**Background**

Firms that inspect power lines, pipelines and remote sites build their own sensor packages, but not the aircraft that carries them. We want to supply them with a 10-inch FPV quadcopter: an unarmed four-rotor aircraft, flown by radio through a camera in its nose. They add their own battery and sensor cradle, and they repair the aircraft in the field.

**Goals**

- Carry a 2.5 kg payload under the body, besides the battery.
- Give 38 N of thrust from each rotor at full throttle.
- Hover for at least 12 minutes with full payload.
- Weigh no more than 1.2 kg without battery.
- Stay within 650 mm wide, 600 mm long and 190 mm high, with the propellers turning.
- Let the pilot set the camera by hand from level to 40° up; it must hold that angle in flight.
- Let a broken rotor arm be changed without taking out the flight electronics.

**Constraints**

- Volume: 3,000 a year.
- Battery: six lithium-ion cells, 22.2 V nominal and 25.2 V full, 12 Ah, 1.3 kg, with a footprint of 140 x 70 mm. It lies on top under the customer's straps and connects by an XT60 plug, good for 60 A continuously.
- Manoeuvres reach 3 g.
- At full thrust no rotor axis may tilt more than 2° from its rest position.
- Circuit boards use the standard 30.5 mm square M3 pattern, the camera is the standard 19 mm wide type with an M2 thread in each side, and propellers fit 5 mm shafts.
- The control radio works at 868 or 915 MHz with two antennas; video goes out at 5.8 GHz.
- Use is in dry weather, in air up to 40 °C.
- The motors must stop on loss of signal or at the pilot's switch. The battery must be isolated by hand, without tools.

---

**What the rotors must lift**

1. **Loads.** The parts add up to about 1.1 kg, so I calculate with that. With battery and payload it is 4.9 kg, or 48.1 N: 12 N a rotor in hover. Each arm must carry 38 N at its motor. At 3 g the battery presses with 1.3 x 9.81 x 3 = 38 N.

2. **Direct-drive motors.** I choose a bought 3115 outrunner of 900 rpm/V. It gives 9.55/900 = 0.0106 N m an ampere: 0.35 N m at 33 A steady and 0.6 N m at 58 A peak.
   - Ideal hover power is T^1.5/√(2ρA) = 12^1.5/0.352 = 118 W a rotor. If the propeller reaches 65% of the ideal, the shaft needs 182 W. At some 7,300 rpm that is 0.24 N m, within the steady rating.
   - Full thrust is less sure. 38 N needs 665 W ideally, and 0.6 N m at an estimated 13,000 rpm gives 817 W. The propeller would have to reach 81%. At 65% it takes 665/0.65 = 1,023 W, or 0.75 N m at 13,000 rpm, and 0.6 N m gives only about 38 x 0.6/0.75 = 30 N. So the motor must be stronger: 0.75 N m is 71 A at 900 rpm/V. The speed controller must bear that current, and the weight limit leaves at most 25 g more a motor.

**Keeping blades away from battery and body**

3. **A wide X.** Rotors stand 327 mm apart across and 274 mm fore and aft, a diagonal of 427 mm. The 254 mm discs then have gaps of 73 and 20 mm. The blades turn at the height of the top plate, so they must clear it sideways: the nearest corner is 17.6 mm away. A square X of the same diagonal would leave 9.5 mm there.

4. **A long, narrow body.** The top plate is 46 mm wide, and so is the main plate fore and aft of the arms. A 35 mm bay lies between them. The camera and receiver sit forward, the boards in the middle, the video transmitter aft. The battery lies on top, leaving the underside to the payload. Its cradle hangs from four M3 clinch nuts in the lower plate, two of them 73 mm apart along the centre line and two 29 mm apart across it. Without them nothing would hold the payload, which pulls with 2.5 x 9.81 x 3 = 74 N at 3 g. If two nuts took all of it, the plate would be stressed to 37 x 30.5/4/7.6 = 37 MPa. The cradle's screws may reach 9 mm into the frame, and it needs 3 mm spacers to clear the frame's screw heads.

**Arms that come off alone**

5. **Separate arms between two plates.** A frame cut in one piece has fewer joints, but one broken arm scraps it. Here each arm is held by two M3 screws, 24 mm apart. Thrust pries the root against the plates: 38 x 149.5/32 = 178 N on the inner screw. The root has an open 3.6 mm slot round the stack screw, so the arm slides out while the boards stay on.

6. **Aluminium.** Carbon laminate would save about 70 g and ring higher. It can't take clinched nuts, though, and I want the main plate to draw heat from the speed controller. Plates are 6061-T6, soft enough for clinching: 2.28 mm for the main and lower plates, 1.9 mm for the top. Arms are 7075-T6.

7. **Arm section.** Arms are 17.5 x 7 mm, pocketed from below to a 1 mm skin. Side walls thicken from 2 mm near the motor to 3.5 mm at the root. At the root pocket the stress is 38 x 145 x 4.03/279 = 80 MPa. A solid arm would halve that stress, which is already low beside the alloy's fatigue strength of about 160 MPa, and add almost 30 g. Bending is about 2.2 mm and the rotor tilts about 1.3°. With its motor the arm should ring near 54 Hz, below the 120 Hz of hover.

**Sixty amperes through one plug**

8. **Current.** Hover takes 4 x 182/0.85 = 856 W, or 39 A at 22.2 V. The peaks of four motors far exceed the plug's 60 A. The speed controller therefore measures battery current and its firmware limits it: 215 A for 5 s, 95 A for a minute, then 60 A. That holds about 65 N, still 1.35 times the loaded weight. At 38 N a rotor the stronger motors take 4 x 1,023/0.85 = 4,814 W, or 217 A at 22.2 V and more as the battery sags. So the 5 s limit must be raised, once plug and battery are tested at that current.

9. **Heat.** At the motors' steady rating the board loses about 24 W. Air alone takes an estimated 0.35 W/K, a rise of 69 K. Two gap pads into the main plate add 0.66 W/K. That makes 1 W/K and a rise of 24 K, but only if the plate stays as cool as the air. It won't, so its own rise must still be worked out.

**Seeing and being heard**

10. **Camera.** Two soft TPU cheeks stretch over the nose standoffs and grip the camera by its side screws. Their friction holds the tilt. The top plate is notched at the nose, so the lens can swing to 41° up.

11. **Antennas.** The video antenna leans back, 53° above horizontal, and tops out at 168 mm. Upright on the same seat it would reach 200 mm. Two 180 mm strip dipoles lie square across the rear arms, about 71° to each other. Six 5 mm tabs at each end snap off to tune them.

12. **Cables.** Motor leads lie flat on the arms under shrink sleeves. Each battery lead is tied to a rear middle standoff, which takes the pull on the plug. The camera's wires have slack for its tilt.

**How each piece is made**

- Plates: laser-cut and anodised, with no tooling to change for a new hole pattern. The clinch-nut holes are drilled.
- Arms: routed from plate. Pocket corners have 3 mm radii for the cutter.
- Propellers: moulded in PA6-GF30, 6,000 of each hand a year. Hubs are cored and walls drafted.
- Cheeks and antenna mount: moulded in TPU. One cheek serves both sides.
- Propeller washers: turned. Battery pad: laser-cut EPDM.
- Speed controller, flight controller and strip antennas: etched FR4.
- Bought: motors, camera, radios, video antenna, standoffs, plug, capacitor, gap pads and fasteners.

**Assembly, from the floor up**

1. Press the nuts into the lower and main plates. Lay the arms on the lower plate, add the main plate, and run in the arm and stack screws.
2. Fit the standoffs, arm sleeves and motors, then the transmitter and antenna mount.
3. Stick on the gap pads. Fit the speed controller and solder its leads.
4. Tie down battery leads, capacitor and receiver. Add the flight controller.
5. Push on the camera with its cheeks. Its screws go in dry with a nylon patch, because liquid thread lock cracks ABS.
6. Fit the antennas, top plate and battery pad.
7. Check each motor's direction, then fit the propellers last.

To change an arm, take off the payload's cradle if it covers the screws under the frame, unscrew the arm's motor, cut the sleeve and any ties, slacken the nearest stack screw and take out the arm's two screws. The motor's leads stay soldered, so they are taped to the new arm: a 30 mm sleeve won't pass over the 37 mm motor.

**Check against the brief**

- Payload 2.5 kg: met for lift in hover and for the cradle's fixing, by four clinch nuts. The frame stands only 3 mm off the ground, on its screw heads, so the cradle must bring its own legs.
- 38 N a rotor: missed by estimate, at about 30 N with this motor; to be tested. The arms are sized for 38 N.
- 12 minutes: to be tested. 80% of 12 Ah at 39 A gives almost 15 minutes.
- 1.2 kg: about 1.1 kg by estimate, but the stronger motors, their speed controller and the fuse may use up the rest; to be weighed with them.
- Size: met, 581 x 528 x 168 mm of the 650 x 600 x 190 mm allowed.
- Camera to 40° up: met, 41°. Its grip in flight is to be tested.
- Arm change with the boards in place: met.
- 3,000 a year: the processes suit it. Not costed.
- Battery: met for footprint and type of plug; the plug's heating at 60 A, and in the bursts of 95 A and of full thrust, is to be tested. A 140 x 70 mm pack clears the discs by 16.5 mm.
- 3 g: met at the top plate, at no more than 15 MPa, and at the cradle's nuts, at about 37 MPa, where 6061-T6 yields at about 275 MPa; to be tested for the camera and the payload's cradle. To reach 3 g with full payload each rotor must give 3 x 48.1/4 = 36 N, which this motor misses and the stronger one must bring.
- Rotor tilt of 2°: 1.3° from the arm alone; the give of the clamp is to be tested.
- Standard board, camera and shaft fits: met, with M3 screws on a 30.5 mm square, M2 screws in cheeks 19 mm apart, and a propeller bore of 5.1 mm at its narrowest.
- 868 and 915 MHz: to be tested, since the dipoles lie close over metal arms. The 5.8 GHz link: met by the bought transmitter.
- 40 °C air: about 64 °C at the speed controller by estimate, plus about two thirds of the main plate's own rise; to be worked out afresh for the 71 A controller, and tested.
- Stopping: signal loss and the pilot's switch rest on firmware, to be tested. Isolation: met by pulling the plug. There is no fuse.

There are two more weak spots. The current limit that protects the plug is firmware too, so if it fails, or a lead shorts on the metal frame, nothing prevents a fire. The red battery lead needs a slow fuse close behind the plug, with a rating worked out to pass the allowed bursts, since one that blows in flight drops the aircraft. Such a fuse stops a short but may carry more than 60 A for good, so the flight controller also warns in the pilot's picture when the current stays above 60 A for 70 s, 5 s longer than the limits allow. That warning is firmware, to be tested. The model below still lacks this fuse, the stronger motor and a speed controller for its 71 A, and all three hold up its release. The model also still lacks the raised 5 s limit. The front discs enter the picture from 29° either side of straight ahead. That stays open until the buyer says whether the pilots can work with it.

design.py (build123d, millimetres) builds the pieces and their assembly, and ends with product, the parts list, where each made piece names the folder of its shop programs. Its other words: bodies: what moves as one, the first standing still; joins: how the copies of a body hold; joints: a tree, each at 0 in the pose drawn; holds_by: the pair that keeps a setting, or hand, or load; flexible: thin and springy; cables: drawn only; order: each copy with the way it comes from, and how far; show: about six seconds of the product at work; carries: the load of its use; yearly: how many are made in a year; spec: the ratings, loads, sizes and flows of such a product; drives: what moves each axis; tools: tool points with their payload; balances: it walks, flies, swims or balances. Part 1 of 2:

FILE: design.py
"""10-inch FPV quadcopter on a 427 mm wide-X plate frame. The nose points to -y."""

import functools
import math

from build123d import *


# ---- Rotor places and pose
MOTOR_X, MOTOR_Y = 163.5, 137
CORNERS = [(-1, -1), (1, -1), (1, 1), (-1, 1)]  # front right, front left, rear left, rear right
BLADE_ANGLES = [3.7, 54.8, 55.6, 4.7]
CAMERA_TILT = 5
THRUST = 38  # newtons a rotor, at full throttle

# ---- Plates
M3_CLEAR, M2_CLEAR = 3.2, 2.2
LOWER_Z, LOWER_T = 3, 2.28  # the frame stands on its screw heads
ARM_T, ARM_W = 7, 17.5
MAIN_T, TOP_T = LOWER_T, 1.9
BAY = 35  # clear height between main and top plate
ARM_Z = LOWER_Z + LOWER_T
MAIN_Z = ARM_Z + ARM_T
DECK_Z = MAIN_Z + MAIN_T
TOP_Z = DECK_Z + BAY
BODY_W = 46
NOSE_POST, MID_POST, TAIL_POST = (18.5, -102), (15.5, 32), (15.5, 103)
FORK_R = BODY_W / 2 - NOSE_POST[0]
NOSE_NOTCH_Y = -92
TAIL_NOTCH_W, TAIL_NOTCH_Y = 16.4, 92
TOP_TAIL_Y, TOP_EAR = 100.5, (11, 117.5)
MAIN_TAIL = (18, 108.5)
WAIST = (21, 18)
STACK = 30.5  # standard flight stack pattern, M3
MAIN_WINDOWS = [(-73, 30, 22), (0, 12, 40), (82, 19, 19)]  # y, width, length
TIE_SLOT, WINDOW_CORNER = (2.6, 5.5), 5
LOWER_END_Y, LOWER_WINDOW = 42, (48, 16)
CRADLE_X, CRADLE_Y = 14.5, 36.5  # the payload cradle's nuts, clear of the arm roots
PRESS_NUT_HOLE = 4.2  # standard for a self-clinching nut M3

# ---- Arms: each centre line runs from a middle standoff to its motor
ARM_ANGLE = math.degrees(math.atan2(MOTOR_Y - MID_POST[1], MOTOR_X - MID_POST[0]))
ARM_SPAN = math.hypot(MOTOR_X - MID_POST[0], MOTOR_Y - MID_POST[1])
ARM_BOLT = 24 - ARM_SPAN  # places along an arm count from the motor, outward
LOBE_END = ARM_BOLT + 8
ROOT_GAP, ROOT_FLAT_Y, ROOT_END = 0.1, 22, (11.5, 10.5)  # the roots butt on the centre line
ROOT_SLOT = 3.6  # open round the stack screw, so that an arm slides out and the boards stay on
PAD_NECK, PAD_HALF, PAD_TIP = -19.5, 14.5, (23, 5)
MOTOR_PCD, MOTOR_RELIEF = 19, 9  # standard motor foot, 4 x M3 on a 19 mm circle
# Pockets in the underside leave a channel with slanted ribs, whose walls thicken toward the root
ARM_SKIN, ARM_RIB, ARM_WALLS, ARM_POCKET_R = 1, 1.5, (3.5, 2), 3
BAYS, BAY_PITCH, BAYS_END, RIB_LEAN = 8, 16, -18, 4
BOLT_LAND, TIP_POCKET = 5, (11, 20.5)

# ---- Battery pad and the openings that it shares with the top plate
PAD_L, PAD_T, PAD_Y, PAD_CHAMFER = 152, 2, 3, 11
PORT_D, PORT_PITCH = 19.5, 117
SLOT_W, SLOT_PITCH, SLOT_LENGTHS = 4, 18, (22.5, 26.5, 26.5, 22.5)
PAD_SCREW_HOLE = 6
HATCH_PITCH, HATCH_ANGLE = 1.75, 45

POST_AF, POST_CORNERS, POST_THREAD = 5, 5.7, 10  # hexagon standoff M3

# ---- Motor, 3115 class, bought whole; heights count from the arm's upper face
FOOT_D, FOOT_T, SCALLOP_R, SCALLOP_AT = 27, 4, 4.5, 14
TUBE_D, TUBE_TOP, STEP_D = 14, 26.5, 15.5
STATOR_D, STATOR_H, STATOR_Z = 31, 15, 8.5
SLOTS, TOOTH_W, YOKE_D, SHOE_AT, SLOT_MOUTH = 12, 2.6, 18, 14.3, 2
COIL_RISE = 2.5
POLES, MAGNET_GAP, AIR_GAP = 14, 1.2, 0.2
BELL_D, RING_WALL, RING_Z, RING_TOP = 37, 1, 8, 25.5
RING_BORE = BELL_D - 2 * RING_WALL
SKIRT_BORE, SKIRT_Z = 31.8, STATOR_Z + STATOR_H
RIM_Z, RIB_END, RIB_START = 26.3, (18.2, 28), (9.3, 31)
RIB_PAIRS, RIB_T, RIB_GAP, WINDOW_R = 11, 0.8, 2.5, 0.85
HUB_Z, SEAT_Z, SEAT_D = 27.5, 33, 15
SERRATIONS, SERRATION_START, SERRATION_DEPTH = 18, 3.3, 0.3  # vee grooves that key the propeller's hub
SHAFT_D, SHAFT_TOP, SHAFT_THREAD, TIP_HOLE = 5, 51, 11, (2, 6)
SHAFT_HEAD, SHAFT_PLAY = (7, 2), 0.05  # the retainer under the base
LEAD_IN, EDGE_BREAK = 0.3, 0.2
WASHER_D, WASHER_TOP_D, WASHER_T = 14.2, 11, 2

# ---- Propeller, 10 x 5, three blades; z counts from the hub's lower face
HUB_D, HUB_H, HUB_BORE, HUB_PARTING, DRAFT = 18, 9, 5.1, 1, 0.5
POCKET_AT, POCKET_W, POCKET_ARC, POCKET_DEPTH = 5.7, 2.6, 78, 7
ARROW_AT, ARROW_L, ARROW_W, ARROW_DEPTH = 5, 4.5, 2.6, 0.3  # arrowheads under the washer point the way of turning
BLADES, TRAILING_T, CAMBER = 3, 0.6, 0.035
BLADE = [  # radius, leading edge y and z, trailing edge y and z, thickness
    (4, 7.2, 6.1, -5.0, 2.1, 3.8), (12, 8.1, 6.8, -5.8, 1.2, 3.4), (20, 8.9, 7.4, -7.2, 0.1, 3.1),
    (28, 9.7, 7.8, -8.5, -0.5, 2.9), (36, 10.3, 8.0, -9.4, -0.4, 2.7), (44, 10.8, 7.9, -9.5, 0.0, 2.5),
    (52, 11.1, 7.6, -8.7, 0.4, 2.4), (60, 11.3, 7.2, -7.8, 0.8, 2.2), (68, 11.4, 6.8, -7.0, 1.1, 2.1),
    (76, 11.2, 6.3, -6.2, 1.4, 1.9), (84, 10.9, 5.8, -5.4, 1.6, 1.8), (92, 10.3, 5.3, -4.7, 1.8, 1.6),
    (100, 9.5, 4.8, -4.0, 2.0, 1.5), (108, 8.4, 4.3, -3.3, 2.1, 1.4), (115, 7.2, 3.9, -2.7, 2.2, 1.3),
    (120, 6.1, 3.6, -2.3, 2.3, 1.2), (123.5, 5.1, 3.4, -2.1, 2.4, 1.1), (125.7, 3.7, 3.1, -2.0, 2.4, 1.0),
    (127, 1.4, 2.8, -1.9, 2.4, 0.9)]

# ---- Camera and its cheeks
CAMERA_W, CAMERA_FRONT, CAMERA_BACK, LENS_FRONT = 19, 4.5, 8.5, 21.3  # standard micro camera, M2 each side
CAMERA_Y, CAMERA_Z = -83.5, DECK_Z + BAY / 2
CHEEK_T, CHEEK_KNEE_Y, CHEEK_EAR = 4.5, -98, 5
SLEEVE_BORE = POST_AF + 0.2  # the soft sleeves stretch over the corners of their standoffs

# ---- Tail: antenna mount, video antenna, power plug
ANTENNA_AT, ANTENNA_RAKE, ANTENNA_L = (0, 130, DECK_Z + 13), 53, 172
SMA_D, SMA_PITCH, SMA_HOLE, SMA_HEX, SMA_WALL = 6.35, 0.706, 6.6, 8, 3  # SMA bulkhead, 1/4-36 UNS
MOUNT_HALF, MOUNT_BACK, MOUNT_H, MOUNT_WALL, POD_W, POD_BACK = 18.3, 121, 16, 4, 14, 136.5
JACK_ROOM, PIGTAIL_WAY = SMA_HEX + 0.4, (10, 12.5)  # the room's width; the window's width at its foot, and its height
SHUT_OFF = 4  # lean of the window's sides, and of all steel where one half of a mould shuts on the other
PLUG_AT, PLUG_RAKE = (0, 108, 54.3), 27  # the battery's plug has 38 mm of room in front of its mouth
PLUG_W, PLUG_H, PLUG_L, COVER_L, PIN_PITCH, PIN_D, PIN_Y = 15.6, 8, 14.5, 10, 7.2, 3.5, 6  # XT60 male
PLUG_LIP, PLUG_TAB = 1, (6, 1)

# ---- Arm wraps, strip antennas and ties
LEAD_D, WRAP_L, WRAP_T, WRAP_GRIP, WRAP_CROWN = 2.3, 90, 0.35, 0.06, (3.2, 2.35)
WRAP_AT = {-1: -90, 1: -93.5}  # front, rear
STRIP_L, STRIP_W, STRIP_T, STRIP_AT = 180, 9, 1, -92.5
TABS, TAB_L, TAB_NOTCH_R, TAB_HOLE, TAB_HOLE_PITCH = 6, 5, 0.5, 0.5, 1.6
STRIP_Z = WRAP_CROWN[1] + WRAP_T
TIE_W, TIE_T, TIE_SKEW, TIE_HEAD = 2.5, 1, 40, (4.6, 3.6, 4.6)
LEAD_SLEEVE_AT, LEAD_SLEEVE_L, LEAD_SLEEVE_RISE = (-28.5, 1.8), 11, 10

# ---- Boards and radios
VOLTS, MOTOR_AMPS, PLUG_AMPS = 25.2, (33, 58), 60  # six cells, full; steady and peak; what the XT60 bears for good
BOARD_T, GROMMET_HOLE, GROMMET_D, GROMMET_END = 1.6, 4, 6, 4
GROMMET_H = BOARD_T + 2 * GROMMET_END
PRESS_NUT_H = 1.5
ESC_SIZE, FC_SIZE, BOARD_R = (45, 56), (41, 41), 3
ESC_TONGUE = (23, 42)  # width and end of the battery inlet, between the rear middle standoffs
ESC_Z = DECK_Z + PRESS_NUT_H + GROMMET_END
FC_Z = ESC_Z + GROMMET_H
PHASE_X, PHASE_ROWS = 20.5, (3, 8.9, 21.6)
BATTERY_PAD, BATTERY_HOLE, CAP_PAD = (7.1, 37), 2.8, (2, 39.7)
ESC_SOCKET = (0, -24.7)
GAP_PAD, GAP_PAD_X = (12, 23, 5), 15  # the low-side MOSFETs, 1 high, sink 0.5 into it
FC_SOCKETS = {"esc": (4.5, -17.2), "camera": (-17.2, -3), "video": (-6.5, 17.2), "radio": (-6.2, -17.2)}
VTX_W, VTX_H, VTX_HOLES, VTX_Y, VTX_SOCKET_X, VTX_COAX_X = 30, 9, 25, MAIN_WINDOWS[-1][0], -10, -6
RECEIVER, RECEIVER_Y = (16, 20, 4.5), -47
CAP_D, CAP_L, CAP_Y = 12.5, 20, 45
CAP_Z, CAP_TIE_Y = DECK_Z + CAP_D / 2, CAP_Y + CAP_L / 2
BATTERY_LEAD_D, LEAD_TIE_Z, LEAD_TIE_ANGLE = 4.4, DECK_Z + 19, 150  # each battery lead is tied to a middle standoff
LEAD_TIE_SPAN = (POST_CORNERS + BATTERY_LEAD_D) / 2

UP = (Align.CENTER, Align.CENTER, Align.MIN)
DOWN = (Align.CENTER, Align.CENTER, Align.MAX)


def pair(x, y):
    return [(-x, y), (x, y)]


def four(x, y):
    return [(a * x, b * y) for a, b in CORNERS]


def on_arm(along, across=0):
    """A place on the rear left arm, in the frame; across counts toward the tail."""
    c, s = math.cos(math.radians(ARM_ANGLE)), math.sin(math.radians(ARM_ANGLE))
    return MOTOR_X + along * c - across * s, MOTOR_Y + along * s + across * c


def in_arm(x, y):
    """A place in the frame, along and across the rear left arm."""
    c, s = math.cos(math.radians(ARM_ANGLE)), math.sin(math.radians(ARM_ANGLE))
    return (x - MOTOR_X) * c + (y - MOTOR_Y) * s, (y - MOTOR_Y) * c - (x - MOTOR_X) * s


def arm_edge_y(x):
    """Where a rear arm's aft edge passes x."""
    x0, y0 = on_arm(0, ARM_W / 2)
    return y0 + (x - x0) * math.tan(math.radians(ARM_ANGLE))


def outline(corners):
    """A face through corners (x, y, radius), anticlockwise."""
    with BuildSketch(mode=Mode.PRIVATE) as face:
        Polygon(*[c[:2] for c in corners], align=None)
        for x, y, radius in corners:
            if radius:
                fillet(face.vertices().sort_by_distance((x, y, 0))[0], radius)
    return face.sketch


def both_sides(half):
    return half + [(-x, y, r) for x, y, r in reversed(half)]


def turned(profile):
    """A half section (radius, z) standing on the XZ plane."""
    with BuildSketch(Plane.XZ, mode=Mode.PRIVATE) as section:
        Polygon(*profile, align=None)
    return section.sketch


MID_POSTS, END_POSTS = four(*MID_POST), pair(*NOSE_POST) + pair(*TAIL_POST)
ARM_BOLTS, STACK_POSTS = four(*on_arm(ARM_BOLT)), four(STACK / 2, STACK / 2)
CRADLE_NUTS = pair(CRADLE_X, 0) + [(0, -CRADLE_Y), (0, CRADLE_Y)]
VTX_SCREWS = [(x, VTX_Y + y) for x, y in four(VTX_HOLES / 2, VTX_HOLES / 2)]
TIE_SLOTS = pair((RECEIVER[0] + TIE_SLOT[0]) / 2, RECEIVER_Y) + pair((CAP_D + TIE_SLOT[0]) / 2, CAP_TIE_Y)
NOSE = [(NOSE_POST[0] - FORK_R, NOSE_NOTCH_Y, 1.5), (NOSE_POST[0] - FORK_R, NOSE_POST[1] - FORK_R, FORK_R - 0.1),
        (BODY_W / 2, NOSE_POST[1] - FORK_R, FORK_R - 0.1)]
REAR_LOBE = [(*WAIST, 6), (*on_arm(LOBE_END, -ARM_W / 2), 4), (*on_arm(LOBE_END, ARM_W / 2), 3)]
LOBES = [(x, -y, r) for x, y, r in reversed(REAR_LOBE)] + REAR_LOBE


# ======== Frame

def pad_openings():
    with BuildSketch(mode=Mode.PRIVATE) as openings:
        with Locations((0, PAD_Y - PORT_PITCH / 2), (0, PAD_Y + PORT_PITCH / 2)):
            Circle(PORT_D / 2)
        for k, length in enumerate(SLOT_LENGTHS):
            with Locations((0, PAD_Y + (k - 1.5) * SLOT_PITCH)):
                SlotOverall(length, SLOT_W)
    return openings.sketch


def make_top_plate():
    tail = [(BODY_W / 2, TOP_TAIL_Y, 4), (*TOP_EAR, 1.5), (TAIL_NOTCH_W / 2, TOP_EAR[1], 1.5), (TAIL_NOTCH_W / 2, TAIL_NOTCH_Y, 3)]
    with BuildPart() as plate:
        with BuildSketch():
            add(outline(both_sides(NOSE + tail)))
            add(pad_openings(), mode=Mode.SUBTRACT)
        extrude(amount=TOP_T)
        with Locations(*MID_POSTS, *END_POSTS):
            Hole(M3_CLEAR / 2)
    return plate.part


def make_main_plate():
    side, crotch = BODY_W / 2, arm_edge_y(BODY_W / 2)
    half = NOSE + [(side, -crotch, 6.5)] + LOBES + [(side, crotch, 6.5), (side, TOP_TAIL_Y, 4), (*MAIN_TAIL, 3)]
    with BuildPart() as plate:
        with BuildSketch():
            add(outline(both_sides(half)))
            for y, width, length in MAIN_WINDOWS:
                with Locations((0, y)):
                    RectangleRounded(width, length, WINDOW_CORNER, mode=Mode.SUBTRACT)
            with Locations(*TIE_SLOTS):
                SlotOverall(TIE_SLOT[1], TIE_SLOT[0], rotation=90, mode=Mode.SUBTRACT)
        extrude(amount=MAIN_T)
        with Locations(*MID_POSTS, *END_POSTS):
            Hole(M3_CLEAR / 2)
        with Locations(*ARM_BOLTS, *STACK_POSTS):
            Hole(PRESS_NUT_HOLE / 2)
        with Locations(*VTX_SCREWS):
            Hole(M2_CLEAR / 2)
    return plate.part


def make_lower_plate():
    end = (LOWER_END_Y - arm_edge_y(0)) / math.tan(math.radians(ARM_ANGLE))
    with BuildPart() as plate:
        with BuildSketch():
            add(outline(both_sides([(end, -LOWER_END_Y, 6)] + LOBES + [(end, LOWER_END_Y, 6)])))
            SlotOverall(*LOWER_WINDOW, rotation=90, mode=Mode.SUBTRACT)
        extrude(amount=LOWER_T)
        with Locations(*CRADLE_NUTS):
            Hole(PRESS_NUT_HOLE / 2)
        with Locations(*MID_POSTS, *ARM_BOLTS, *STACK_POSTS):
            Hole(M3_CLEAR / 2)
    return plate.part


def arm_pockets():
    """Eight bays between ribs that lean each way in turn, two in the root and one in the tip."""
    start, half, wall = BAYS_END - BAYS * BAY_PITCH, ARM_W / 2, ARM_WALLS[1]

    def corner(rib, side, face):
        x = start + rib * BAY_PITCH + side * (-1) ** rib * RIB_LEAN * (0 < rib < BAYS) + face * ARM_RIB / 2
        return x, side * (half - ARM_WALLS[0] - (wall - ARM_WALLS[0]) * (x - start) / (BAYS_END - start))

    bays = [[corner(k, -1, 1), corner(k + 1, -1, -1), corner(k + 1, 1, -1), corner(k, 1, 1)] for k in range(BAYS)]
    inner, outer, aft = -ARM_SPAN + BOLT_LAND, ARM_BOLT - BOLT_LAND, half - ARM_WALLS[0]
    between_bolts = [(inner, -half - 1), (outer, 1 - half), (outer, aft), (inner, aft)]
    heel = [(-ARM_SPAN - 14, -half), (-ARM_SPAN - BOLT_LAND, -half), (-ARM_SPAN - BOLT_LAND, half - wall), (-ARM_SPAN - 11, half - wall), (-ARM_SPAN - 16, 0)]
    tip = [(TIP_POCKET[0], -aft - 1), (TIP_POCKET[1], wall - aft), (TIP_POCKET[1], aft - wall), (TIP_POCKET[0], aft + 1)]
    with BuildSketch(mode=Mode.PRIVATE) as pockets:
        for corners in (heel, between_bolts, *bays, tip):
            add(outline([(x, y, ARM_POCKET_R) for x, y in corners]))
    return pockets.sketch


def make_arm():
    """The front right and rear left arm. Origin under the motor, x outward."""
    half = ARM_W / 2
    head = [(PAD_NECK, half, 12), (0, PAD_HALF, 13), (*PAD_TIP, 4)]
    root = [(ROOT_GAP, arm_edge_y(ROOT_GAP), 1), (ROOT_GAP, ROOT_FLAT_Y, 1), (*ROOT_END, 0), (WAIST[0], ROOT_END[1], 3), (*WAIST, 6)]
    with BuildPart() as arm:
        with BuildSketch() as plan:
            add(outline([(x, -y, r) for x, y, r in head] + head[::-1] + [(*in_arm(x, y), r) for x, y, r in root] + [(LOBE_END, -half, 20)]))
            with Locations(in_arm(STACK / 2, STACK / 2)):
                Circle(ROOT_SLOT / 2, mode=Mode.SUBTRACT)
                Rectangle(ARM_W, ROOT_SLOT, align=(Align.MAX, Align.CENTER), mode=Mode.SUBTRACT)
            fillet(plan.vertices().sort_by_distance((*in_arm(*ROOT_END), 0))[:2], 0.8)  # the slot's mouth
        extrude(amount=ARM_T)
        extrude(arm_pockets(), ARM_T - ARM_SKIN, mode=Mode.SUBTRACT)
        Hole(MOTOR_RELIEF / 2)
        with PolarLocations(MOTOR_PCD / 2, 4, 45):
            Hole(M3_CLEAR / 2)
        with Locations((ARM_BOLT, 0), (-ARM_SPAN, 0)):
            Hole(M3_CLEAR / 2)
    return arm.part


def make_mirrored_arm():
    """The front left and rear right arm."""
    return mirror(make_arm(), about=Plane.XZ)


def make_battery_pad():
    """Its upper face is cross-hatched at HATCH_PITCH to grip the battery; the hatch is cut, but drawn plain like a knurl"""
    x, y, c = BODY_W / 2, PAD_L / 2, PAD_CHAMFER
    with BuildPart() as pad:
        with BuildSketch():
            add(outline(both_sides([(x - c, PAD_Y - y, 1), (x, PAD_Y - y + c, 1), (x, PAD_Y + y - c, 1), (x - c, PAD_Y + y, 1)])))
            add(pad_openings(), mode=Mode.SUBTRACT)
            with Locations(*MID_POSTS):
                Circle(PAD_SCREW_HOLE / 2, mode=Mode.SUBTRACT)
        extrude(amount=PAD_T)
    return pad.part


def make_camera_cheek():
    """The left cheek, origin on the centre line at the camera's pivot. The right one is the same, upside down."""
    inner, outer = CAMERA_W / 2, CAMERA_W / 2 + CHEEK_T
    x, y = NOSE_POST[0], NOSE_POST[1] - CAMERA_Y
    front, back = (Vector(x, y) + Vector(FORK_R, 0).rotate(Axis.Z, a) for a in (215, 50))
    taper = NOSE_NOTCH_Y - CAMERA_Y + 1
    with BuildPart() as cheek:
        with BuildSketch(Plane.XY.offset(-BAY / 2)):
            Polygon((inner, CHEEK_EAR), (inner, CHEEK_KNEE_Y - CAMERA_Y), front, back, (outer, taper), (outer, CHEEK_EAR), align=None)
            with Locations((x, y)):
                Circle(FORK_R)
                Circle(SLEEVE_BORE / 2, mode=Mode.SUBTRACT)
        extrude(amount=BAY)
        chamfer(cheek.edges().filter_by(Axis.X).group_by(Axis.Y)[-1], CHEEK_EAR - taper - 0.5)
        with Locations(Plane.YZ.offset(outer)):
            Hole(M2_CLEAR / 2)
    return cheek.part


def antenna_plane(z0=0):
    """The SMA jack's seat on the mount, z along the antenna."""
    rake = math.radians(ANTENNA_RAKE)
    return Plane(Vector(ANTENNA_AT) - Vector(0, 0, z0), (1, 0, 0), (0, math.cos(rake), math.sin(rake)))


def jack_room():
    """Open below: the walls of this room keep the jack's hexagon from turning, and the pigtail leaves it forward"""
    with BuildPart(mode=Mode.PRIVATE) as room:
        with BuildSketch():
            with Locations((0, (MOUNT_BACK + POD_BACK - SMA_WALL) / 2)):
                Rectangle(JACK_ROOM, POD_BACK - SMA_WALL - MOUNT_BACK)
        extrude(amount=MOUNT_H, taper=DRAFT)
        split(bisect_by=antenna_plane(DECK_Z).offset(-SMA_WALL), keep=Keep.BOTTOM)
        with BuildSketch():
            with Locations((0, MOUNT_BACK - MOUNT_WALL / 2)):
                Rectangle(PIGTAIL_WAY[0], 2 * MOUNT_WALL)
        extrude(amount=PIGTAIL_WAY[1], taper=SHUT_OFF)
    return room.part


def make_antenna_mount():
    """Two sleeves for the tail standoffs, and a bridge with the raked seat of the SMA jack"""
    seat, y0 = antenna_plane(DECK_Z), TAIL_POST[1]
    with BuildPart() as mount:
        with BuildSketch():
            with Locations((0, (MOUNT_BACK - MOUNT_WALL + POD_BACK) / 2 + 0.5)):
                RectangleRounded(POD_W, POD_BACK - MOUNT_BACK + MOUNT_WALL - 1, 1)
        extrude(amount=MOUNT_H + SMA_WALL, taper=DRAFT)
        split(bisect_by=seat, keep=Keep.BOTTOM)
        with BuildSketch():
            inner, front = MOUNT_HALF - MOUNT_WALL, MOUNT_BACK - MOUNT_WALL
            add(outline(both_sides([(inner, front, 2), (inner, y0, 0), (MOUNT_HALF, y0, 0), (MOUNT_HALF, MOUNT_BACK, 1)])))
        extrude(amount=MOUNT_H, taper=DRAFT)
        with Locations(*pair(*TAIL_POST)):
            Cone(FORK_R, FORK_R - BAY * math.tan(math.radians(DRAFT)), BAY, align=UP)
            Hole(SLEEVE_BORE / 2)
        add(jack_room(), mode=Mode.SUBTRACT)
        with Locations(seat):
            Hole(SMA_HOLE / 2, SMA_WALL)
    return mount.part


# ======== Motor: the outside of a bought unit, and what shows through its bell

BASE_SECTION = [(FOOT_D / 2 - LEAD_IN, 0), (FOOT_D / 2, LEAD_IN), (FOOT_D / 2, FOOT_T), (STEP_D / 2, FOOT_T), (STEP_D / 2, STATOR_Z), (TUBE_D / 2, STATOR_Z),
                (TUBE_D / 2, TUBE_TOP), (SHAFT_D / 2 + SHAFT_PLAY, TUBE_TOP), (SHAFT_D / 2 + SHAFT_PLAY, SHAFT_HEAD[1]), (MOTOR_RELIEF / 2, SHAFT_HEAD[1]), (MOTOR_RELIEF / 2, 0)]
BELL_SECTION = [(RING_BORE / 2, SKIRT_Z), (RING_BORE / 2, RING_TOP), (BELL_D / 2, RING_TOP), (BELL_D / 2, RIM_Z), (RIB_END[0], RIM_Z), RIB_END, RIB_START,
                (SEAT_D / 2, RIB_START[1]), (SEAT_D / 2, SEAT_Z - LEAD_IN), (SEAT_D / 2 - LEAD_IN, SEAT_Z), (SHAFT_D / 2, SEAT_Z), (SHAFT_D / 2, HUB_Z),
                (SEAT_D / 2, HUB_Z), (SKIRT_BORE / 2, RIM_Z + 0.4), (SKIRT_BORE / 2, SKIRT_Z)]
WASHER_OUTSIDE = [(WASHER_D / 2, 0), (WASHER_D / 2, 0.8), (WASHER_TOP_D / 2, WASHER_T)]
PAIR_PITCH = 360 / RIB_PAIRS
WINDOW_AT = (RIB_GAP / 2 + RIB_T) / math.sin(math.radians(PAIR_PITCH / 2))  # where the ribs of two pairs would meet


def make_motor_base():
    with BuildPart() as base:
        revolve(turned(BASE_SECTION), Axis.Z)
        with PolarLocations(SCALLOP_AT, 4):
            Cylinder(SCALLOP_R, FOOT_T, align=UP, mode=Mode.SUBTRACT)  # ways for the leads and for air
        with PolarLocations(MOTOR_PCD / 2, 4, 45):
            Cylinder(1.5, FOOT_T, align=UP, mode=Mode.SUBTRACT)  # M3
    return base.part


def serration():
    with BuildPart(mode=Mode.PRIVATE) as groove:
        with BuildSketch(Plane.YZ.offset(SERRATION_START)):
            Polygon((0, 0), (1, 1), (-1, 1), align=None)
        extrude(amount=SEAT_D / 2)
        with Locations((SERRATION_START, 0, 0)):
            Cone(0, 1, 1, align=UP)
    return groove.part


def make_bell_top():
    with BuildPart() as bell:
        revolve(turned(BELL_SECTION), Axis.Z)
        spread = BELL_D / 2 * math.tan(math.radians(PAIR_PITCH / 2))
        with BuildSketch(Plane.XY.offset(RIM_Z)):
            with PolarLocations(RIB_START[0] + BELL_D / 4, RIB_PAIRS):
                SlotOverall(BELL_D / 2, RIB_GAP)  # between the two ribs of a pair
            with PolarLocations(WINDOW_AT, RIB_PAIRS, PAIR_PITCH / 2):
                add(outline([(0, 0, WINDOW_R), (BELL_D / 2, -spread, 0), (BELL_D / 2, spread, 0)]))  # between two pairs
        extrude(amount=SEAT_Z - RIM_Z, mode=Mode.SUBTRACT)
        with Locations((0, 0, SEAT_Z - SERRATION_DEPTH)), PolarLocations(0, SERRATIONS):
            add(serration(), mode=Mode.SUBTRACT)
    return bell.part


def make_magnet_ring():
    with BuildPart() as ring:
        with BuildSketch(Plane.XY.offset(RING_Z)):
            Circle(BELL_D / 2)
            Circle(RING_BORE / 2, mode=Mode.SUBTRACT)
        extrude(amount=RING_TOP - RING_Z)
        chamfer(ring.edges().filter_by(GeomType.CIRCLE), EDGE_BREAK)
        with BuildSketch(Plane.XY.offset(STATOR_Z)):  # the magnets
            Circle(RING_BORE / 2)
            Circle(STATOR_D / 2 + AIR_GAP, mode=Mode.SUBTRACT)
            with PolarLocations(RING_BORE / 2, POLES):
                Rectangle(6, MAGNET_GAP, mode=Mode.SUBTRACT)
        extrude(amount=STATOR_H)
    return ring.part


def make_motor_shaft():
    r, head, low, high = SHAFT_D / 2, SHAFT_HEAD[0] / 2, SHAFT_HEAD[1] - SHAFT_PLAY, TUBE_TOP + SHAFT_PLAY
    with BuildPart() as shaft:
        revolve(turned([(0, 0), (head, 0), (head, low), (r, low), (r, high), (head, high), (head, HUB_Z), (r, HUB_Z),
                        (r, SHAFT_TOP - 0.6), (r - 0.6, SHAFT_TOP), (0, SHAFT_TOP)]), Axis.Z)
        with Locations((0, 0, SHAFT_TOP)):
            Hole(TIP_HOLE[0] / 2, TIP_HOLE[1])
    return shaft.part


def make_propeller_washer():
    with BuildPart() as washer:
        revolve(turned([(HUB_BORE / 2, 0), *WASHER_OUTSIDE, (HUB_BORE / 2, WASHER_T)]), Axis.Z)
    return washer.part


def make_stator_core():
    with BuildPart() as core:
        with BuildSketch(Plane.XY.offset(STATOR_Z)):
            Circle(STATOR_D / 2)
            RegularPolygon(SHOE_AT, SLOTS, major_radius=False, rotation=180 / SLOTS, mode=Mode.SUBTRACT)
            with PolarLocations(STATOR_D / 2, SLOTS, 180 / SLOTS):
                Rectangle(4, SLOT_MOUTH, mode=Mode.SUBTRACT)
            with PolarLocations(SHOE_AT / 2, SLOTS):
                Rectangle(SHOE_AT + 0.2, TOOTH_W)
            Circle(YOKE_D / 2)
            Circle(TUBE_D / 2, mode=Mode.SUBTRACT)
        extrude(amount=STATOR_H)
    return core.part


def make_winding():
    """Twelve coils, joined under the yoke by their crossover wires."""
    middle = STATOR_Z + STATOR_H / 2
    with BuildPart() as coil:
        for r, rise in ((YOKE_D / 2 + 0.1, COIL_RISE - 1), (SHOE_AT - 0.1, COIL_RISE)):
            half = r * math.tan(math.pi / SLOTS) - 0.15
            with BuildSketch(Plane.YZ.offset(r)):
                with Locations((0, middle)):
                    RectangleRounded(2 * half, STATOR_H + 2 * rise, half - 0.8)
        loft()
        with Locations((0, 0, middle)):
            Box(STATOR_D, TOOTH_W, STATOR_H, mode=Mode.SUBTRACT)
    with BuildPart() as winding:
        with PolarLocations(0, SLOTS):
            add(coil.part)
        with BuildSketch(Plane.XY.offset(STATOR_Z - COIL_RISE)):
            Circle(YOKE_D / 2 + 1.2)
            Circle(YOKE_D / 2 - 0.5, mode=Mode.SUBTRACT)
        extrude(amount=COIL_RISE - 0.8)
    return winding.part


def make_lead_sleeve():
    with BuildPart() as sleeve:
        with BuildSketch(Plane.YZ):
            SlotOverall(3 * LEAD_D + 1, LEAD_D + 1)
            SlotOverall(3 * LEAD_D + 0.2, LEAD_D + 0.2, mode=Mode.SUBTRACT)
        extrude(amount=LEAD_SLEEVE_L)
    return sleeve.part


# ======== Propellers

def camber_point(row, u, hand):
    """The blade's mean line, u from 0 at the leading edge to 1 at the trailing edge."""
    r, y0, z0, y1, z1, _ = row
    return Vector(r, hand * (y0 + (y1 - y0) * u), z0 + (z1 - z0) * u + 4 * CAMBER * (y0 - y1) * u * (1 - u))


def aerofoil(row, hand):
    def skin(u, side):
        form = 10 * (0.2969 * math.sqrt(u) - 0.126 * u - 0.3516 * u**2 + 0.2843 * u**3 - 0.1036 * u**4)  # NACA four-digit thickness
        return camber_point(row, u, hand) + Vector(0, 0, side * ((row[5] - 0.4 * TRAILING_T) * form + TRAILING_T * u) / 2)

    steps = [k / 8 for k in range(-8, 9)]
    points = [skin(t * t, math.copysign(1, t)) for t in steps]
    return Wire([Edge.make_spline(points, parameters=steps), Edge.make_line(points[-1], points[0])])


def hub_pocket():
    """Cores out the hub between two blades"""
    mouth = POCKET_W / 2
    floor = mouth - POCKET_DEPTH * math.tan(math.radians(2 * DRAFT))
    with BuildPart(mode=Mode.PRIVATE) as pocket:
        revolve(turned([(POCKET_AT - mouth, 0), (POCKET_AT + mouth, 0), (POCKET_AT + floor, POCKET_DEPTH), (POCKET_AT - floor, POCKET_DEPTH)]), Axis.Z, POCKET_ARC)
        with PolarLocations(POCKET_AT, 2, angular_range=POCKET_ARC, endpoint=True):
            Cone(mouth, floor, POCKET_DEPTH, align=UP)
    return pocket.part.rotate(Axis.Z, (360 / BLADES - POCKET_ARC) / 2)


@functools.cache
def propeller(hand):
    """hand 1 turns anticlockwise, seen from above."""
    blade = Solid.make_loft([aerofoil(row, hand) for row in BLADE])
    lean = math.tan(math.radians(DRAFT))
    with BuildPart() as prop:
        revolve(turned([(0, 0), (HUB_D / 2 - lean * HUB_PARTING, 0), (HUB_D / 2, HUB_PARTING), (HUB_D / 2 - lean * (HUB_H - HUB_PARTING), HUB_H), (0, HUB_H)]), Axis.Z)
        fillet(prop.edges().group_by(Axis.Z)[-1], 0.5)
        with PolarLocations(0, BLADES):
            add(blade)
        Cone(HUB_BORE / 2 + lean * HUB_H, HUB_BORE / 2, HUB_H, align=UP, mode=Mode.SUBTRACT)
        with PolarLocations(0, BLADES):
            add(hub_pocket(), mode=Mode.SUBTRACT)
        with BuildSketch(Plane.XY.offset(HUB_H)):
            with PolarLocations(ARROW_AT, BLADES, 180 / BLADES):
                Triangle(a=ARROW_W, b=ARROW_L, c=ARROW_L, align=Align.CENTER, rotation=90 - 90 * hand)
        extrude(amount=-ARROW_DEPTH, mode=Mode.SUBTRACT)
    return prop.part


def make_propeller_ccw():
    return propeller(1)


def make_propeller_cw():
    return propeller(-1)


# ======== Boards

def make_speed_controller():
    x, y, tongue, end = ESC_SIZE[0] / 2, ESC_SIZE[1] / 2, ESC_TONGUE[0] / 2, ESC_TONGUE[1]
    with BuildPart() as board:
        with BuildSketch():
            add(outline(both_sides([(x, -y, BOARD_R), (x, y, BOARD_R), (tongue, y, 1), (tongue, end, 1)])))
        extrude(amount=BOARD_T)
        with Locations(*STACK_POSTS):
            Hole(GROMMET_HOLE / 2)
        with Locations(*pair(*BATTERY_PAD)):
            Hole(BATTERY_HOLE / 2)  # plated: the battery leads feed the inner planes through these
    return board.part


def make_flight_controller():
    with BuildPart() as board:
        with BuildSketch():
            RectangleRounded(*FC_SIZE, BOARD_R)
        extrude(amount=BOARD_T)
        with Locations(*STACK_POSTS):
            Hole(GROMMET_HOLE / 2)
    return board.part


def make_strip_antenna():
    with BuildPart() as strip:
        with BuildSketch():
            Rectangle(STRIP_W, STRIP_L)
            with Locations(*[(0, end * (STRIP_L / 2 - n * TAB_L)) for end in (-1, 1) for n in range(1, TABS + 1)]):
                with GridLocations(STRIP_W, 0, 2, 1):
                    Circle(TAB_NOTCH_R, mode=Mode.SUBTRACT)
                with GridLocations(TAB_HOLE_PITCH, 0, 4, 1):
                    Circle(TAB_HOLE / 2, mode=Mode.SUBTRACT)  # the tuning tabs snap off here; perforated instead of scored
        extrude(amount=STRIP_T)
    return strip.part


def make_grommet():
    with BuildPart() as grommet:
        Cylinder(GROMMET_D / 2, GROMMET_H, align=UP)
        chamfer(grommet.edges().filter_by(GeomType.CIRCLE), 0.5)
        with BuildSketch(Plane.XY.offset(GROMMET_END)):
            Circle(GROMMET_D)
            Circle(GROMMET_HOLE / 2, mode=Mode.SUBTRACT)
        extrude(amount=BOARD_T, mode=Mode.SUBTRACT)
        Hole(1.5)
    return grommet.part


def make_gap_pad():
    """Carries the speed controller's heat into the main plate"""
    with BuildPart() as pad:
        Box(*GAP_PAD, align=UP)
    return pad.part


# ======== Bought units

def make_camera():
    """Origin at the pivot, the lens toward -y."""
    barrel = [(0, CAMERA_FRONT), (8.6, CAMERA_FRONT), (8.2, 6.5), (7, 8), (7, 10.5), (6, 10.5), (6, 14.8), (7.4, 15.8), (7.4, LENS_FRONT - 0.3),
              (7.1, LENS_FRONT), (6, LENS_FRONT), (6, LENS_FRONT - 1.5), (0, LENS_FRONT - 1.5)]
    with BuildPart() as camera:
        with BuildSketch(Plane.XZ.offset(-CAMERA_BACK)):
            RectangleRounded(CAMERA_W, CAMERA_W, 2)
        extrude(amount=CAMERA_BACK + CAMERA_FRONT)
        with BuildSketch():
            Polygon(*[(r, -y) for r, y in barrel], align=None)
        revolve(axis=Axis.Y)
        with Locations((0, CAMERA_BACK + 1, 0)):
            Box(7, 2, 3.5)  # three-way socket and plug
        for side in (1, -1):
            with Locations(Plane((side * CAMERA_W / 2, 0, 0), z_dir=(side, 0, 0))):
                Hole(1, 4.5)  # M2
    return camera.part


def make_camera_glass():
    with BuildPart() as glass:
        with BuildSketch():
            with BuildLine():
                Polyline((0, -LENS_FRONT), (0, 1.5 - LENS_FRONT), (6, 1.5 - LENS_FRONT), (6, 1 - LENS_FRONT))
                TangentArc((0, -LENS_FRONT), (6, 1 - LENS_FRONT), tangent=(1, 0))
            make_face()
        revolve(axis=Axis.Y)
    return glass.part


def make_video_transmitter():
    with BuildPart() as vtx:
        with BuildSketch():
            RectangleRounded(VTX_W, VTX_W, 2)
        extrude(amount=VTX_H)
        with Locations((0, 0, VTX_H)):
            with GridLocations(3, 0, 9, 1):
                Box(1.8, VTX_W, 3, align=DOWN, mode=Mode.SUBTRACT)  # cooling fins
        with Locations(*four(VTX_HOLES / 2, VTX_HOLES / 2)):
            Cylinder(1, 4.5, align=UP, mode=Mode.SUBTRACT)  # M2
        with Locations((VTX_COAX_X, VTX_W / 2 + 1.5, 3.5)):
            Cylinder(1.7, 3, rotation=(90, 0, 0))  # MMCX socket
        with Locations((VTX_SOCKET_X, -VTX_W / 2 - 0.75, 3.5)):
            Box(7, 1.5, 3)  # five-way socket and plug
    return vtx.part


def make_receiver():
    with BuildPart() as receiver:
        Box(*RECEIVER, align=UP)
        fillet(receiver.edges().filter_by(Axis.Y), 1.2)
    return receiver.part


def make_capacitor():
    with BuildPart() as can:
        Cylinder(CAP_D / 2, CAP_L, align=UP)
        fillet(can.edges().filter_by(GeomType.CIRCLE), 0.8)
        with Locations((0, 0, 3)):
            Torus(CAP_D / 2 + 0.5, 1, mode=Mode.SUBTRACT)  # the crimp on the bung
    return can.part


def make_sma_jack():
    with BuildPart() as jack:
        with BuildSketch(Plane.XY.offset(-SMA_WALL)):
            RegularPolygon(SMA_HEX / 2, 6, major_radius=False, rotation=30)
        extrude(amount=-2)
        with Locations((0, 0, -SMA_WALL)):
            Cylinder(SMA_D / 2, 11.5, align=UP)
            Cylinder(1.6, 9, align=DOWN)
    return jack.part


def make_sma_nut():
    with BuildPart() as nut:
        with BuildSketch():
            RegularPolygon(SMA_HEX / 2, 6, major_radius=False)
        extrude(amount=1.8)
        Hole(SMA_D / 2)
    return nut.part


def make_video_antenna():
    top = ANTENNA_L
    with BuildPart() as antenna:
        revolve(turned([(0, 8.5), (3.6, 8.5), (3.6, 14), (3.1, 15), (3.1, 31), (2.4, 32), (2.4, 36.5), (1.75, 37.5), (1.75, top - 16.5), (3, top - 15),
                        (6.2, top - 14), (7, top - 13), (6.8, top - 1), (5.8, top), (0, top)]), Axis.Z)
        with Locations((0, 0, top - 12)):
            Torus(7.1, 0.3, mode=Mode.SUBTRACT)  # the seam between the cap and its floor
        with BuildSketch(Plane.XY.offset(3.5)):
            RegularPolygon(SMA_HEX / 2, 6, major_radius=False)
            Circle(SMA_D / 2, mode=Mode.SUBTRACT)
        extrude(amount=8)
    return antenna.part


def plug_section(w, h):
    """XT60: the minus side is chamfered."""
    return outline([(w / 2, -h / 2, 0.5), (w / 2, h / 2, 0.5), (0.3 * h - w / 2, h / 2, 0.5), (-w / 2, 0.2 * h, 0.5), (-w / 2, -0.2 * h, 0.5), (0.3 * h - w / 2, -h / 2, 0.5)])


def plug_tabs():
    """The two rounded tabs of the plug that latch in its cover."""
    width, length = PLUG_TAB
    with BuildPart(mode=Mode.PRIVATE) as tabs:
        with BuildSketch(Plane.XY.offset(PLUG_H / 2 - 0.8)):
            with BuildLine():
                Line(*pair(width / 2, COVER_L))
                SagittaArc(*pair(width / 2, COVER_L), -length)
            make_face()
        extrude(amount=1)
        mirror(about=Plane.XY)
    return tabs.part


def make_power_plug():
    with BuildPart() as plug:
        with BuildSketch(Plane.XZ.offset(-COVER_L)):
            add(plug_section(PLUG_W, PLUG_H))
            with Locations(*pair(PIN_PITCH / 2, 0)):
                Circle(PIN_D / 2, mode=Mode.SUBTRACT)
        extrude(amount=-PLUG_L)
        with BuildSketch(Plane.XZ.offset(-COVER_L)):  # the lip that meets the cover
            RectangleRounded(PLUG_W + 0.4, PLUG_H + 0.4, 1.5)
            with Locations(*pair(PIN_PITCH / 2, 0)):
                Circle(PIN_D / 2, mode=Mode.SUBTRACT)
        extrude(amount=-PLUG_LIP)
        add(plug_tabs())
        with BuildSketch(Plane.XZ.offset(-COVER_L - PLUG_L)):
            add(plug_section(PLUG_W - 1.8, PLUG_H - 1.8))
        extrude(amount=8, mode=Mode.SUBTRACT)
        with Locations((0.8, COVER_L + 3, PLUG_H / 2), (0.8, COVER_L + 3, -PLUG_H / 2)):
            Box(11, 2.5, 0.6, mode=Mode.SUBTRACT)  # finger grooves
    return plug.part


def make_plug_cover():
    with BuildPart() as cover:
        with BuildSketch(Plane.XZ):
            RectangleRounded(PLUG_W + 0.4, PLUG_H + 0.4, 1.5)
            with Locations(*pair(PIN_PITCH / 2, 0)):
                Circle(2.5, mode=Mode.SUBTRACT)
        extrude(amount=-COVER_L)
        add(plug_tabs(), mode=Mode.SUBTRACT)
        with Locations((0, COVER_L / 2, PLUG_H / 2 + 0.2), (0, COVER_L / 2, -PLUG_H / 2 - 0.2)):
            with GridLocations(0, 2.2, 1, 3):
                Box(8.5, 0.9, 0.8)  # grip ribs
    return cover.part


def make_plug_pin():
    with BuildPart() as pin:
        with BuildSketch(Plane.XZ.offset(-PIN_Y)):
            Circle(PIN_D / 2)
        extrude(amount=PIN_Y + 1 - COVER_L - PLUG_L)
        chamfer(pin.edges().group_by(Axis.Y)[-1], 0.5)
    return pin.part


def make_arm_wrap():
    half, (x, z) = (ARM_W - WRAP_GRIP) / 2, WRAP_CROWN
    inside = outline(both_sides([(half, -ARM_T, 0), (half, 0, 0), (x, z, 3)]))
    with BuildPart() as wrap:
        with BuildSketch(Plane.YZ):
            add(inside)
            offset(amount=WRAP_T)
            add(inside, mode=Mode.SUBTRACT)
        extrude(amount=WRAP_L / 2, both=True)
    return wrap.part


def antenna_tie(skew, lift):
    """A tie drawn slantwise round arm and strip; lift carries it over the other one."""
    side, low, high = ARM_W / 2 + WRAP_T, -ARM_T - WRAP_T, STRIP_Z + STRIP_T
    loop = [(side, low, 0), (side, high - 2, 0), (side - 1.6, high, 0)]
    if lift:
        loop = [(2.2, low - lift, 0), (side - 2, low, 0)] + loop + [(side - 3, high, 0), (2.2, high + lift, 0)]
    with BuildPart() as tie:
        with BuildSketch(Plane.YZ):
            add(outline(both_sides(loop)))
            offset(amount=TIE_T)
            add(outline(both_sides(loop)), mode=Mode.SUBTRACT)
        extrude(amount=ARM_W, both=True)
        Box(TIE_W, 3 * ARM_W, 3 * ARM_W, rotation=(0, 0, skew), mode=Mode.INTERSECT)
        y = math.copysign(side + TIE_HEAD[1] / 2 + 0.4, skew)
        with Locations((-y * math.tan(math.radians(skew)) * 0.85, y, 1)):
            Box(*TIE_HEAD)
            Box(TIE_W + 0.4, TIE_T + 0.4, TIE_HEAD[2], mode=Mode.SUBTRACT)
            Box(TIE_W + 0.4, TIE_T - 0.2, TIE_HEAD[2] + 1)  # the tail, cut short
    return tie.part


def tie_round(bundle, plane, head):
    """A cable tie drawn tight round a section that lies in plane; head is the place of its ratchet."""
    with BuildPart() as tie:
        with BuildSketch(plane):
            add(bundle)
            offset(amount=TIE_T)
            add(bundle, mode=Mode.SUBTRACT)
        extrude(amount=TIE_W / 2, both=True)
        with Locations(head):
            Box(TIE_HEAD[0], TIE_HEAD[2], TIE_HEAD[1], align=DOWN)
    return tie.part


def make_capacitor_tie():
    """Round the capacitor and through the main plate"""
    r = CAP_D / 2
    with BuildSketch(mode=Mode.PRIVATE) as bundle:
        with BuildLine():
            Polyline((-r, r), (-r, -MAIN_T), (r, -MAIN_T), (r, r))
            ThreePointArc((r, r), (0, CAP_D), (-r, r))
        make_face()
    return tie_round(bundle.sketch, Plane.XZ, Pos(0, 0, -MAIN_T - 0.2))


def make_receiver_tie():
    """Round the receiver and through the main plate"""
    x, _, height = RECEIVER
    return tie_round(outline(both_sides([(x / 2, -MAIN_T, 0), (x / 2, height, 1.2)])), Plane.XZ, Pos(0, 0, -MAIN_T - 0.2))


def make_lead_tie():
    """Round a standoff, at the origin, and a battery lead, on x: it takes the pull on the plug"""
    post, lead = POST_CORNERS / 2, BATTERY_LEAD_D / 2
    out = Vector(0, 1).rotate(Axis.Z, -math.degrees(math.asin((post - lead) / LEAD_TIE_SPAN)))
    with BuildSketch(mode=Mode.PRIVATE) as bundle:
        with BuildLine():
            RadiusArc((-post, 0), out * post, post)
            Line(out * post, Vector(LEAD_TIE_SPAN, 0) + out * lead)
            RadiusArc(Vector(LEAD_TIE_SPAN, 0) + out * lead, (LEAD_TIE_SPAN + lead, 0), lead)
            mirror(about=Plane.XZ)
        make_face()
    return tie_round(bundle.sketch, Plane.XY, Location((-post - 0.2, 0, 0), (0, 90, 0)))


def make_feed_sleeve():
    """Shrink sleeve over the coaxial cable's choke, at the strip's middle."""
    with BuildPart() as sleeve:
        with BuildSketch(Plane.YZ):
            SlotOverall(4, 2.6)
        extrude(amount=-7)
        with BuildSketch(Plane.YZ):
            Circle(1.25)
        extrude(amount=-13.5)
        with Locations(Plane.YZ):
            Hole(0.65)
    return sleeve.part


# ======== Standard parts

def make_cap_screw(d, length):
    head, key = {2: (3.8, 1.5), 3: (5.5, 2.5)}[d]
    with BuildPart() as screw:
        revolve(turned([(0, -length), (0.38 * d, -length), (d / 2, 0.12 * d - length), (d / 2, 0), (head / 2, 0), (head / 2, 0.9 * d), (head / 2 - 0.08 * d, d), (0, d)]), Axis.Z)
        with BuildSketch(Plane.XY.offset(d)):
            RegularPolygon(key / 2, 6, major_radius=False)
        extrude(amount=-0.55 * d, mode=Mode.SUBTRACT)
    return screw.part


def make_button_screw(length):
    with BuildPart() as screw:
        revolve(turned([(0, -length), (1.15, -length), (1.5, 0.36 - length), (1.5, 0), (2.85, 0), (2.85, 0.25), (2.6, 0.66), (2, 1.25), (1.2, 1.65), (0, 1.65)]), Axis.Z)
        with BuildSketch(Plane.XY.offset(1.65)):
            RegularPolygon(1, 6, major_radius=False)
        extrude(amount=-1.1, mode=Mode.SUBTRACT)
    return screw.part


def make_standoff():
    with BuildPart() as post:
        Cylinder(POST_CORNERS / 2, BAY, align=UP)
        chamfer(post.edges().filter_by(GeomType.CIRCLE), LEAD_IN)
        with BuildSketch():
            RegularPolygon(POST_AF / 2, 6, major_radius=False, rotation=30)
        extrude(amount=BAY, mode=Mode.INTERSECT)
        for face in (Plane.XY.offset(BAY), Plane.XY.rotated((180, 0, 0))):
            with Locations(face):
                Hole(1.5, POST_THREAD)  # M3
    return post.part


def make_press_nut():
    with BuildPart() as nut:
        Cylinder(3.15, PRESS_NUT_H, align=UP)
        Cylinder(PRESS_NUT_HOLE / 2, 0.9, align=DOWN)
        Hole(1.5)
    return nut.part

def make_lock_nut(d, flats, hexagon, height, flange=0):
    with BuildPart() as nut:
        with BuildSketch():
            RegularPolygon(flats / 2, 6, major_radius=False)
        extrude(amount=hexagon)
        revolve(turned([(0, 0), (flats, 0), (flats, hexagon - 0.3 * flats), (0.48 * flats, hexagon), (0, hexagon)]), Axis.Z, mode=Mode.INTERSECT)
        Cylinder(0.47 * flats, height, align=UP)
        fillet(nut.edges().group_by(Axis.Z)[-1], 0.07 * flats)
        if flange:
            revolve(turned([(0, 0), (flange / 2, 0), (flange / 2, 0.9), (flats / 2 - 0.2, 1.6), (0, 1.6)]), Axis.Z)
        Hole(d / 2)
    return nut.part


# ======== Places

def station(k):
    """On the upper face of arm k, under its motor, x outward."""
    a, b = CORNERS[k]
    return Location((a * MOTOR_X, b * MOTOR_Y, MAIN_Z), (0, 0, math.degrees(math.atan2(b * (MOTOR_Y - MID_POST[1]), a * (MOTOR_X - MID_POST[0])))))


def rotor(k):
    a, b = CORNERS[k]
    return Location((a * MOTOR_X, b * MOTOR_Y, MAIN_Z), (0, 0, BLADE_ANGLES[k]))


ARMS, REAR_ARMS, CLOCKWISE = range(4), (2, 3), (0, 2)
OVER = Rot(180, 0, 0)
CAMERA_PLACE = Location((0, CAMERA_Y, CAMERA_Z), (-CAMERA_TILT, 0, 0))
PLUG_PLACE = Location(PLUG_AT, (PLUG_RAKE, 0, 0))
LEAD_TIES = {side: Location((side * MID_POST[0], MID_POST[1], LEAD_TIE_Z), (0, 0, 90 + side * (LEAD_TIE_ANGLE - 90))) for side in (1, -1)}

if __name__ == "__main__":
    arm, mirrored_arm, standoff, cheek, press_nut = make_arm(), make_mirrored_arm(), make_standoff(), make_camera_cheek(), make_press_nut()
    base, core, winding, lead_sleeve = make_motor_base(), make_stator_core(), make_winding(), make_lead_sleeve()
    bell, ring, shaft = make_bell_top(), make_magnet_ring(), make_motor_shaft()
    top_screw, gap_pad, lead_tie = make_button_screw(8), make_gap_pad(), make_lead_tie()
    prop_washer, prop_nut, stack_nut = make_propeller_washer(), make_lock_nut(5, 8, 4.3, 6.2, 10.6), make_lock_nut(3, 5.5, 2.4, 4)
    m3 = {length: make_cap_screw(3, length) for length in (10, 14, 20, 40)}
    m2 = {length: make_cap_screw(2, length) for length in (6, 8)}
    grommet, wrap, strip, feed_sleeve, pin = make_grommet(), make_arm_wrap(), make_strip_antenna(), make_feed_sleeve(), make_plug_pin()
    inner_tie, outer_tie = antenna_tie(TIE_SKEW, 0), antenna_tie(-TIE_SKEW, TIE_T)
    sma = antenna_plane().location
    assembly = Compound(children=[
        Pos(0, 0, MAIN_Z) * make_main_plate(),  # Main plate-1
        Pos(0, 0, LOWER_Z) * make_lower_plate(),  # Lower plate-1
        Pos(0, 0, TOP_Z) * make_top_plate(),  # Top plate-1
        Pos(0, 0, TOP_Z + TOP_T) * make_battery_pad(),  # Battery pad-1
        *[station(k) * Pos(0, 0, -ARM_T) * arm for k in ARMS[::2]],  # Arm
        *[station(k) * Pos(0, 0, -ARM_T) * mirrored_arm for k in ARMS[1::2]],  # Mirrored arm
        *[Pos(x, y, DECK_Z) * standoff for x, y in MID_POSTS + END_POSTS],  # Standoff
        *[Pos(x, y, z) * press_nut for z, places in ((DECK_Z, ARM_BOLTS + STACK_POSTS), (ARM_Z, CRADLE_NUTS)) for x, y in places],  # Press nut
        *[Pos(x, y, LOWER_Z) * OVER * m3[14] for x, y in ARM_BOLTS],  # Arm screw
        *[Pos(x, y, LOWER_Z) * OVER * m3[20] for x, y in MID_POSTS],  # Root screw
        *[Pos(x, y, LOWER_Z) * OVER * m3[40] for x, y in STACK_POSTS],  # Stack screw
        *[Pos(x, y, MAIN_Z) * OVER * m3[10] for x, y in END_POSTS],  # Standoff screw
        *[Pos(x, y, TOP_Z + TOP_T) * top_screw for x, y in MID_POSTS + END_POSTS],  # Top screw
        *[station(k) * base for k in ARMS],  # Motor base
        *[station(k) * core for k in ARMS],  # Stator core
        *[station(k) * winding for k in ARMS],  # Stator winding
        *[station(k) * Rot(0, 0, a) * Pos(MOTOR_PCD / 2, 0, -ARM_T) * OVER * m3[10] for k in ARMS for a in (45, 135, 225, 315)],  # Motor screw
        *[station(k) * Pos(LEAD_SLEEVE_AT[0], 0, LEAD_SLEEVE_AT[1]) * Rot(0, -LEAD_SLEEVE_RISE, 0) * lead_sleeve for k in ARMS],  # Lead sleeve
        *[rotor(k) * shaft for k in ARMS],  # Motor shaft
        *[rotor(k) * bell for k in ARMS],  # Bell top
        *[rotor(k) * ring for k in ARMS],  # Magnet ring
        *[rotor(k) * Pos(0, 0, SEAT_Z) * make_propeller_cw() for k in CLOCKWISE],  # Propeller CW
        *[rotor(k + 1) * Pos(0, 0, SEAT_Z) * make_propeller_ccw() for k in CLOCKWISE],  # Propeller CCW
        *[rotor(k) * Pos(0, 0, SEAT_Z + HUB_H) * prop_washer for k in ARMS],  # Propeller washer
        *[rotor(k) * Pos(0, 0, SEAT_Z + HUB_H + WASHER_T) * prop_nut for k in ARMS],  # Propeller nut
        *[station(k) * Pos(WRAP_AT[CORNERS[k][1]], 0, 0) * wrap for k in ARMS],  # Arm wrap
        *[station(k) * Pos(STRIP_AT, 0, STRIP_Z) * strip for k in REAR_ARMS],  # Strip antenna
        *[station(k) * Pos(STRIP_AT - STRIP_W / 2, 0, STRIP_Z + 1.3) * feed_sleeve for k in REAR_ARMS],  # Feed sleeve
        *[station(k) * Pos(STRIP_AT, 0, 0) * inner_tie for k in REAR_ARMS],  # Inner tie
        *[station(k) * Pos(STRIP_AT, 0, 0) * outer_tie for k in REAR_ARMS],  # Outer tie
        *[Pos(x, y, DECK_Z) * gap_pad for x, y in pair(GAP_PAD_X, 0)],  # Gap pad
        Pos(0, 0, ESC_Z) * make_speed_controller(),  # Speed controller-1
        Pos(0, 0, FC_Z) * make_flight_controller(),  # Flight controller-1
        *[Pos(x, y, z - GROMMET_END) * grommet for z in (ESC_Z, FC_Z) for x, y in STACK_POSTS],  # Grommet
        *[Pos(x, y, FC_Z + BOARD_T + GROMMET_END) * stack_nut for x, y in STACK_POSTS],  # Stack nut
        Pos(0, RECEIVER_Y, DECK_Z) * make_receiver(),  # Receiver-1
        Pos(0, CAP_Y, CAP_Z) * Rot(-90, 0, 0) * make_capacitor(),  # Capacitor-1
        Pos(0, RECEIVER_Y, DECK_Z) * make_receiver_tie(),  # Receiver tie-1
        Pos(0, CAP_TIE_Y, DECK_Z) * make_capacitor_tie(),  # Capacitor tie-1
        *[place * lead_tie for place in LEAD_TIES.values()],  # Lead tie
        Pos(0, VTX_Y, DECK_Z) * make_video_transmitter(),  # Video transmitter-1
        *[Pos(x, y, MAIN_Z) * OVER * m2[6] for x, y in VTX_SCREWS],  # Transmitter screw
        *[Pos(0, CAMERA_Y, CAMERA_Z) * Rot(0, a, 0) * cheek for a in (0, 180)],  # Camera cheek
        CAMERA_PLACE * make_camera(),  # Camera-1
        CAMERA_PLACE * make_camera_glass(),  # Camera glass-1
        *[CAMERA_PLACE * Rot(0, a, 0) * Pos(0, 0, CAMERA_W / 2 + CHEEK_T) * m2[8] for a in (90, -90)],  # Camera screw
        Pos(0, 0, DECK_Z) * make_antenna_mount(),  # Antenna mount-1
        sma * make_sma_jack(),  # SMA jack-1
        sma * make_sma_nut(),  # SMA nut-1
        sma * make_video_antenna(),  # Video antenna-1
        PLUG_PLACE * make_power_plug(),  # Power plug-1
        PLUG_PLACE * make_plug_cover(),  # Plug cover-1
        *[PLUG_PLACE * Pos(x, 0, 0) * pin for x, _ in pair(PIN_PITCH / 2, 0)],  # Plug pin
    ])


# ======== Cables

WIRE = {"red": "#e8452c plastic", "black": "black rubber", "yellow": "#e9c23b plastic", "white": "white plastic", "blue": "#2f5fb3 plastic",
        "grey": "grey plastic", "orange": "#e07a22 plastic", "green": "#2f9a55 plastic"}


def cable(d, finish, points, last="frame", ways=None):
    """A cable through points; unless its ways are given, it leaves each one toward the next, blended with the way it came."""
    points = [Vector(p) for p in points]
    legs = [b - a for a, b in zip(points, points[1:])]
    ways = ways or [legs[0], *(a / a.length**2 + b / b.length**2 for a, b in zip(legs, legs[1:])), legs[-1]]
    through = [["frame", [round(v, 2) for v in p], [round(v, 3) for v in w.normalized()]] for p, w in zip(points, ways)]
    through[-1][0] = last
    return {"d": d, "finish": finish, "through": through}


def harness(colours, points, across, d=0.8, pitch=1):
    """Wires side by side along points; across is the way in which they lie at the start."""
    side, rows = Vector(across), []
    for _, p, way in cable(d, "", points)["through"]:
        side = (side - Vector(way) * side.dot(Vector(way))).normalized()
        rows.append([Vector(p) + side * pitch * (n - (len(colours) - 1) / 2) for n in range(len(colours))])
    return [cable(d, WIRE[colour], [row[n] for row in rows]) for n, colour in enumerate(colours)]
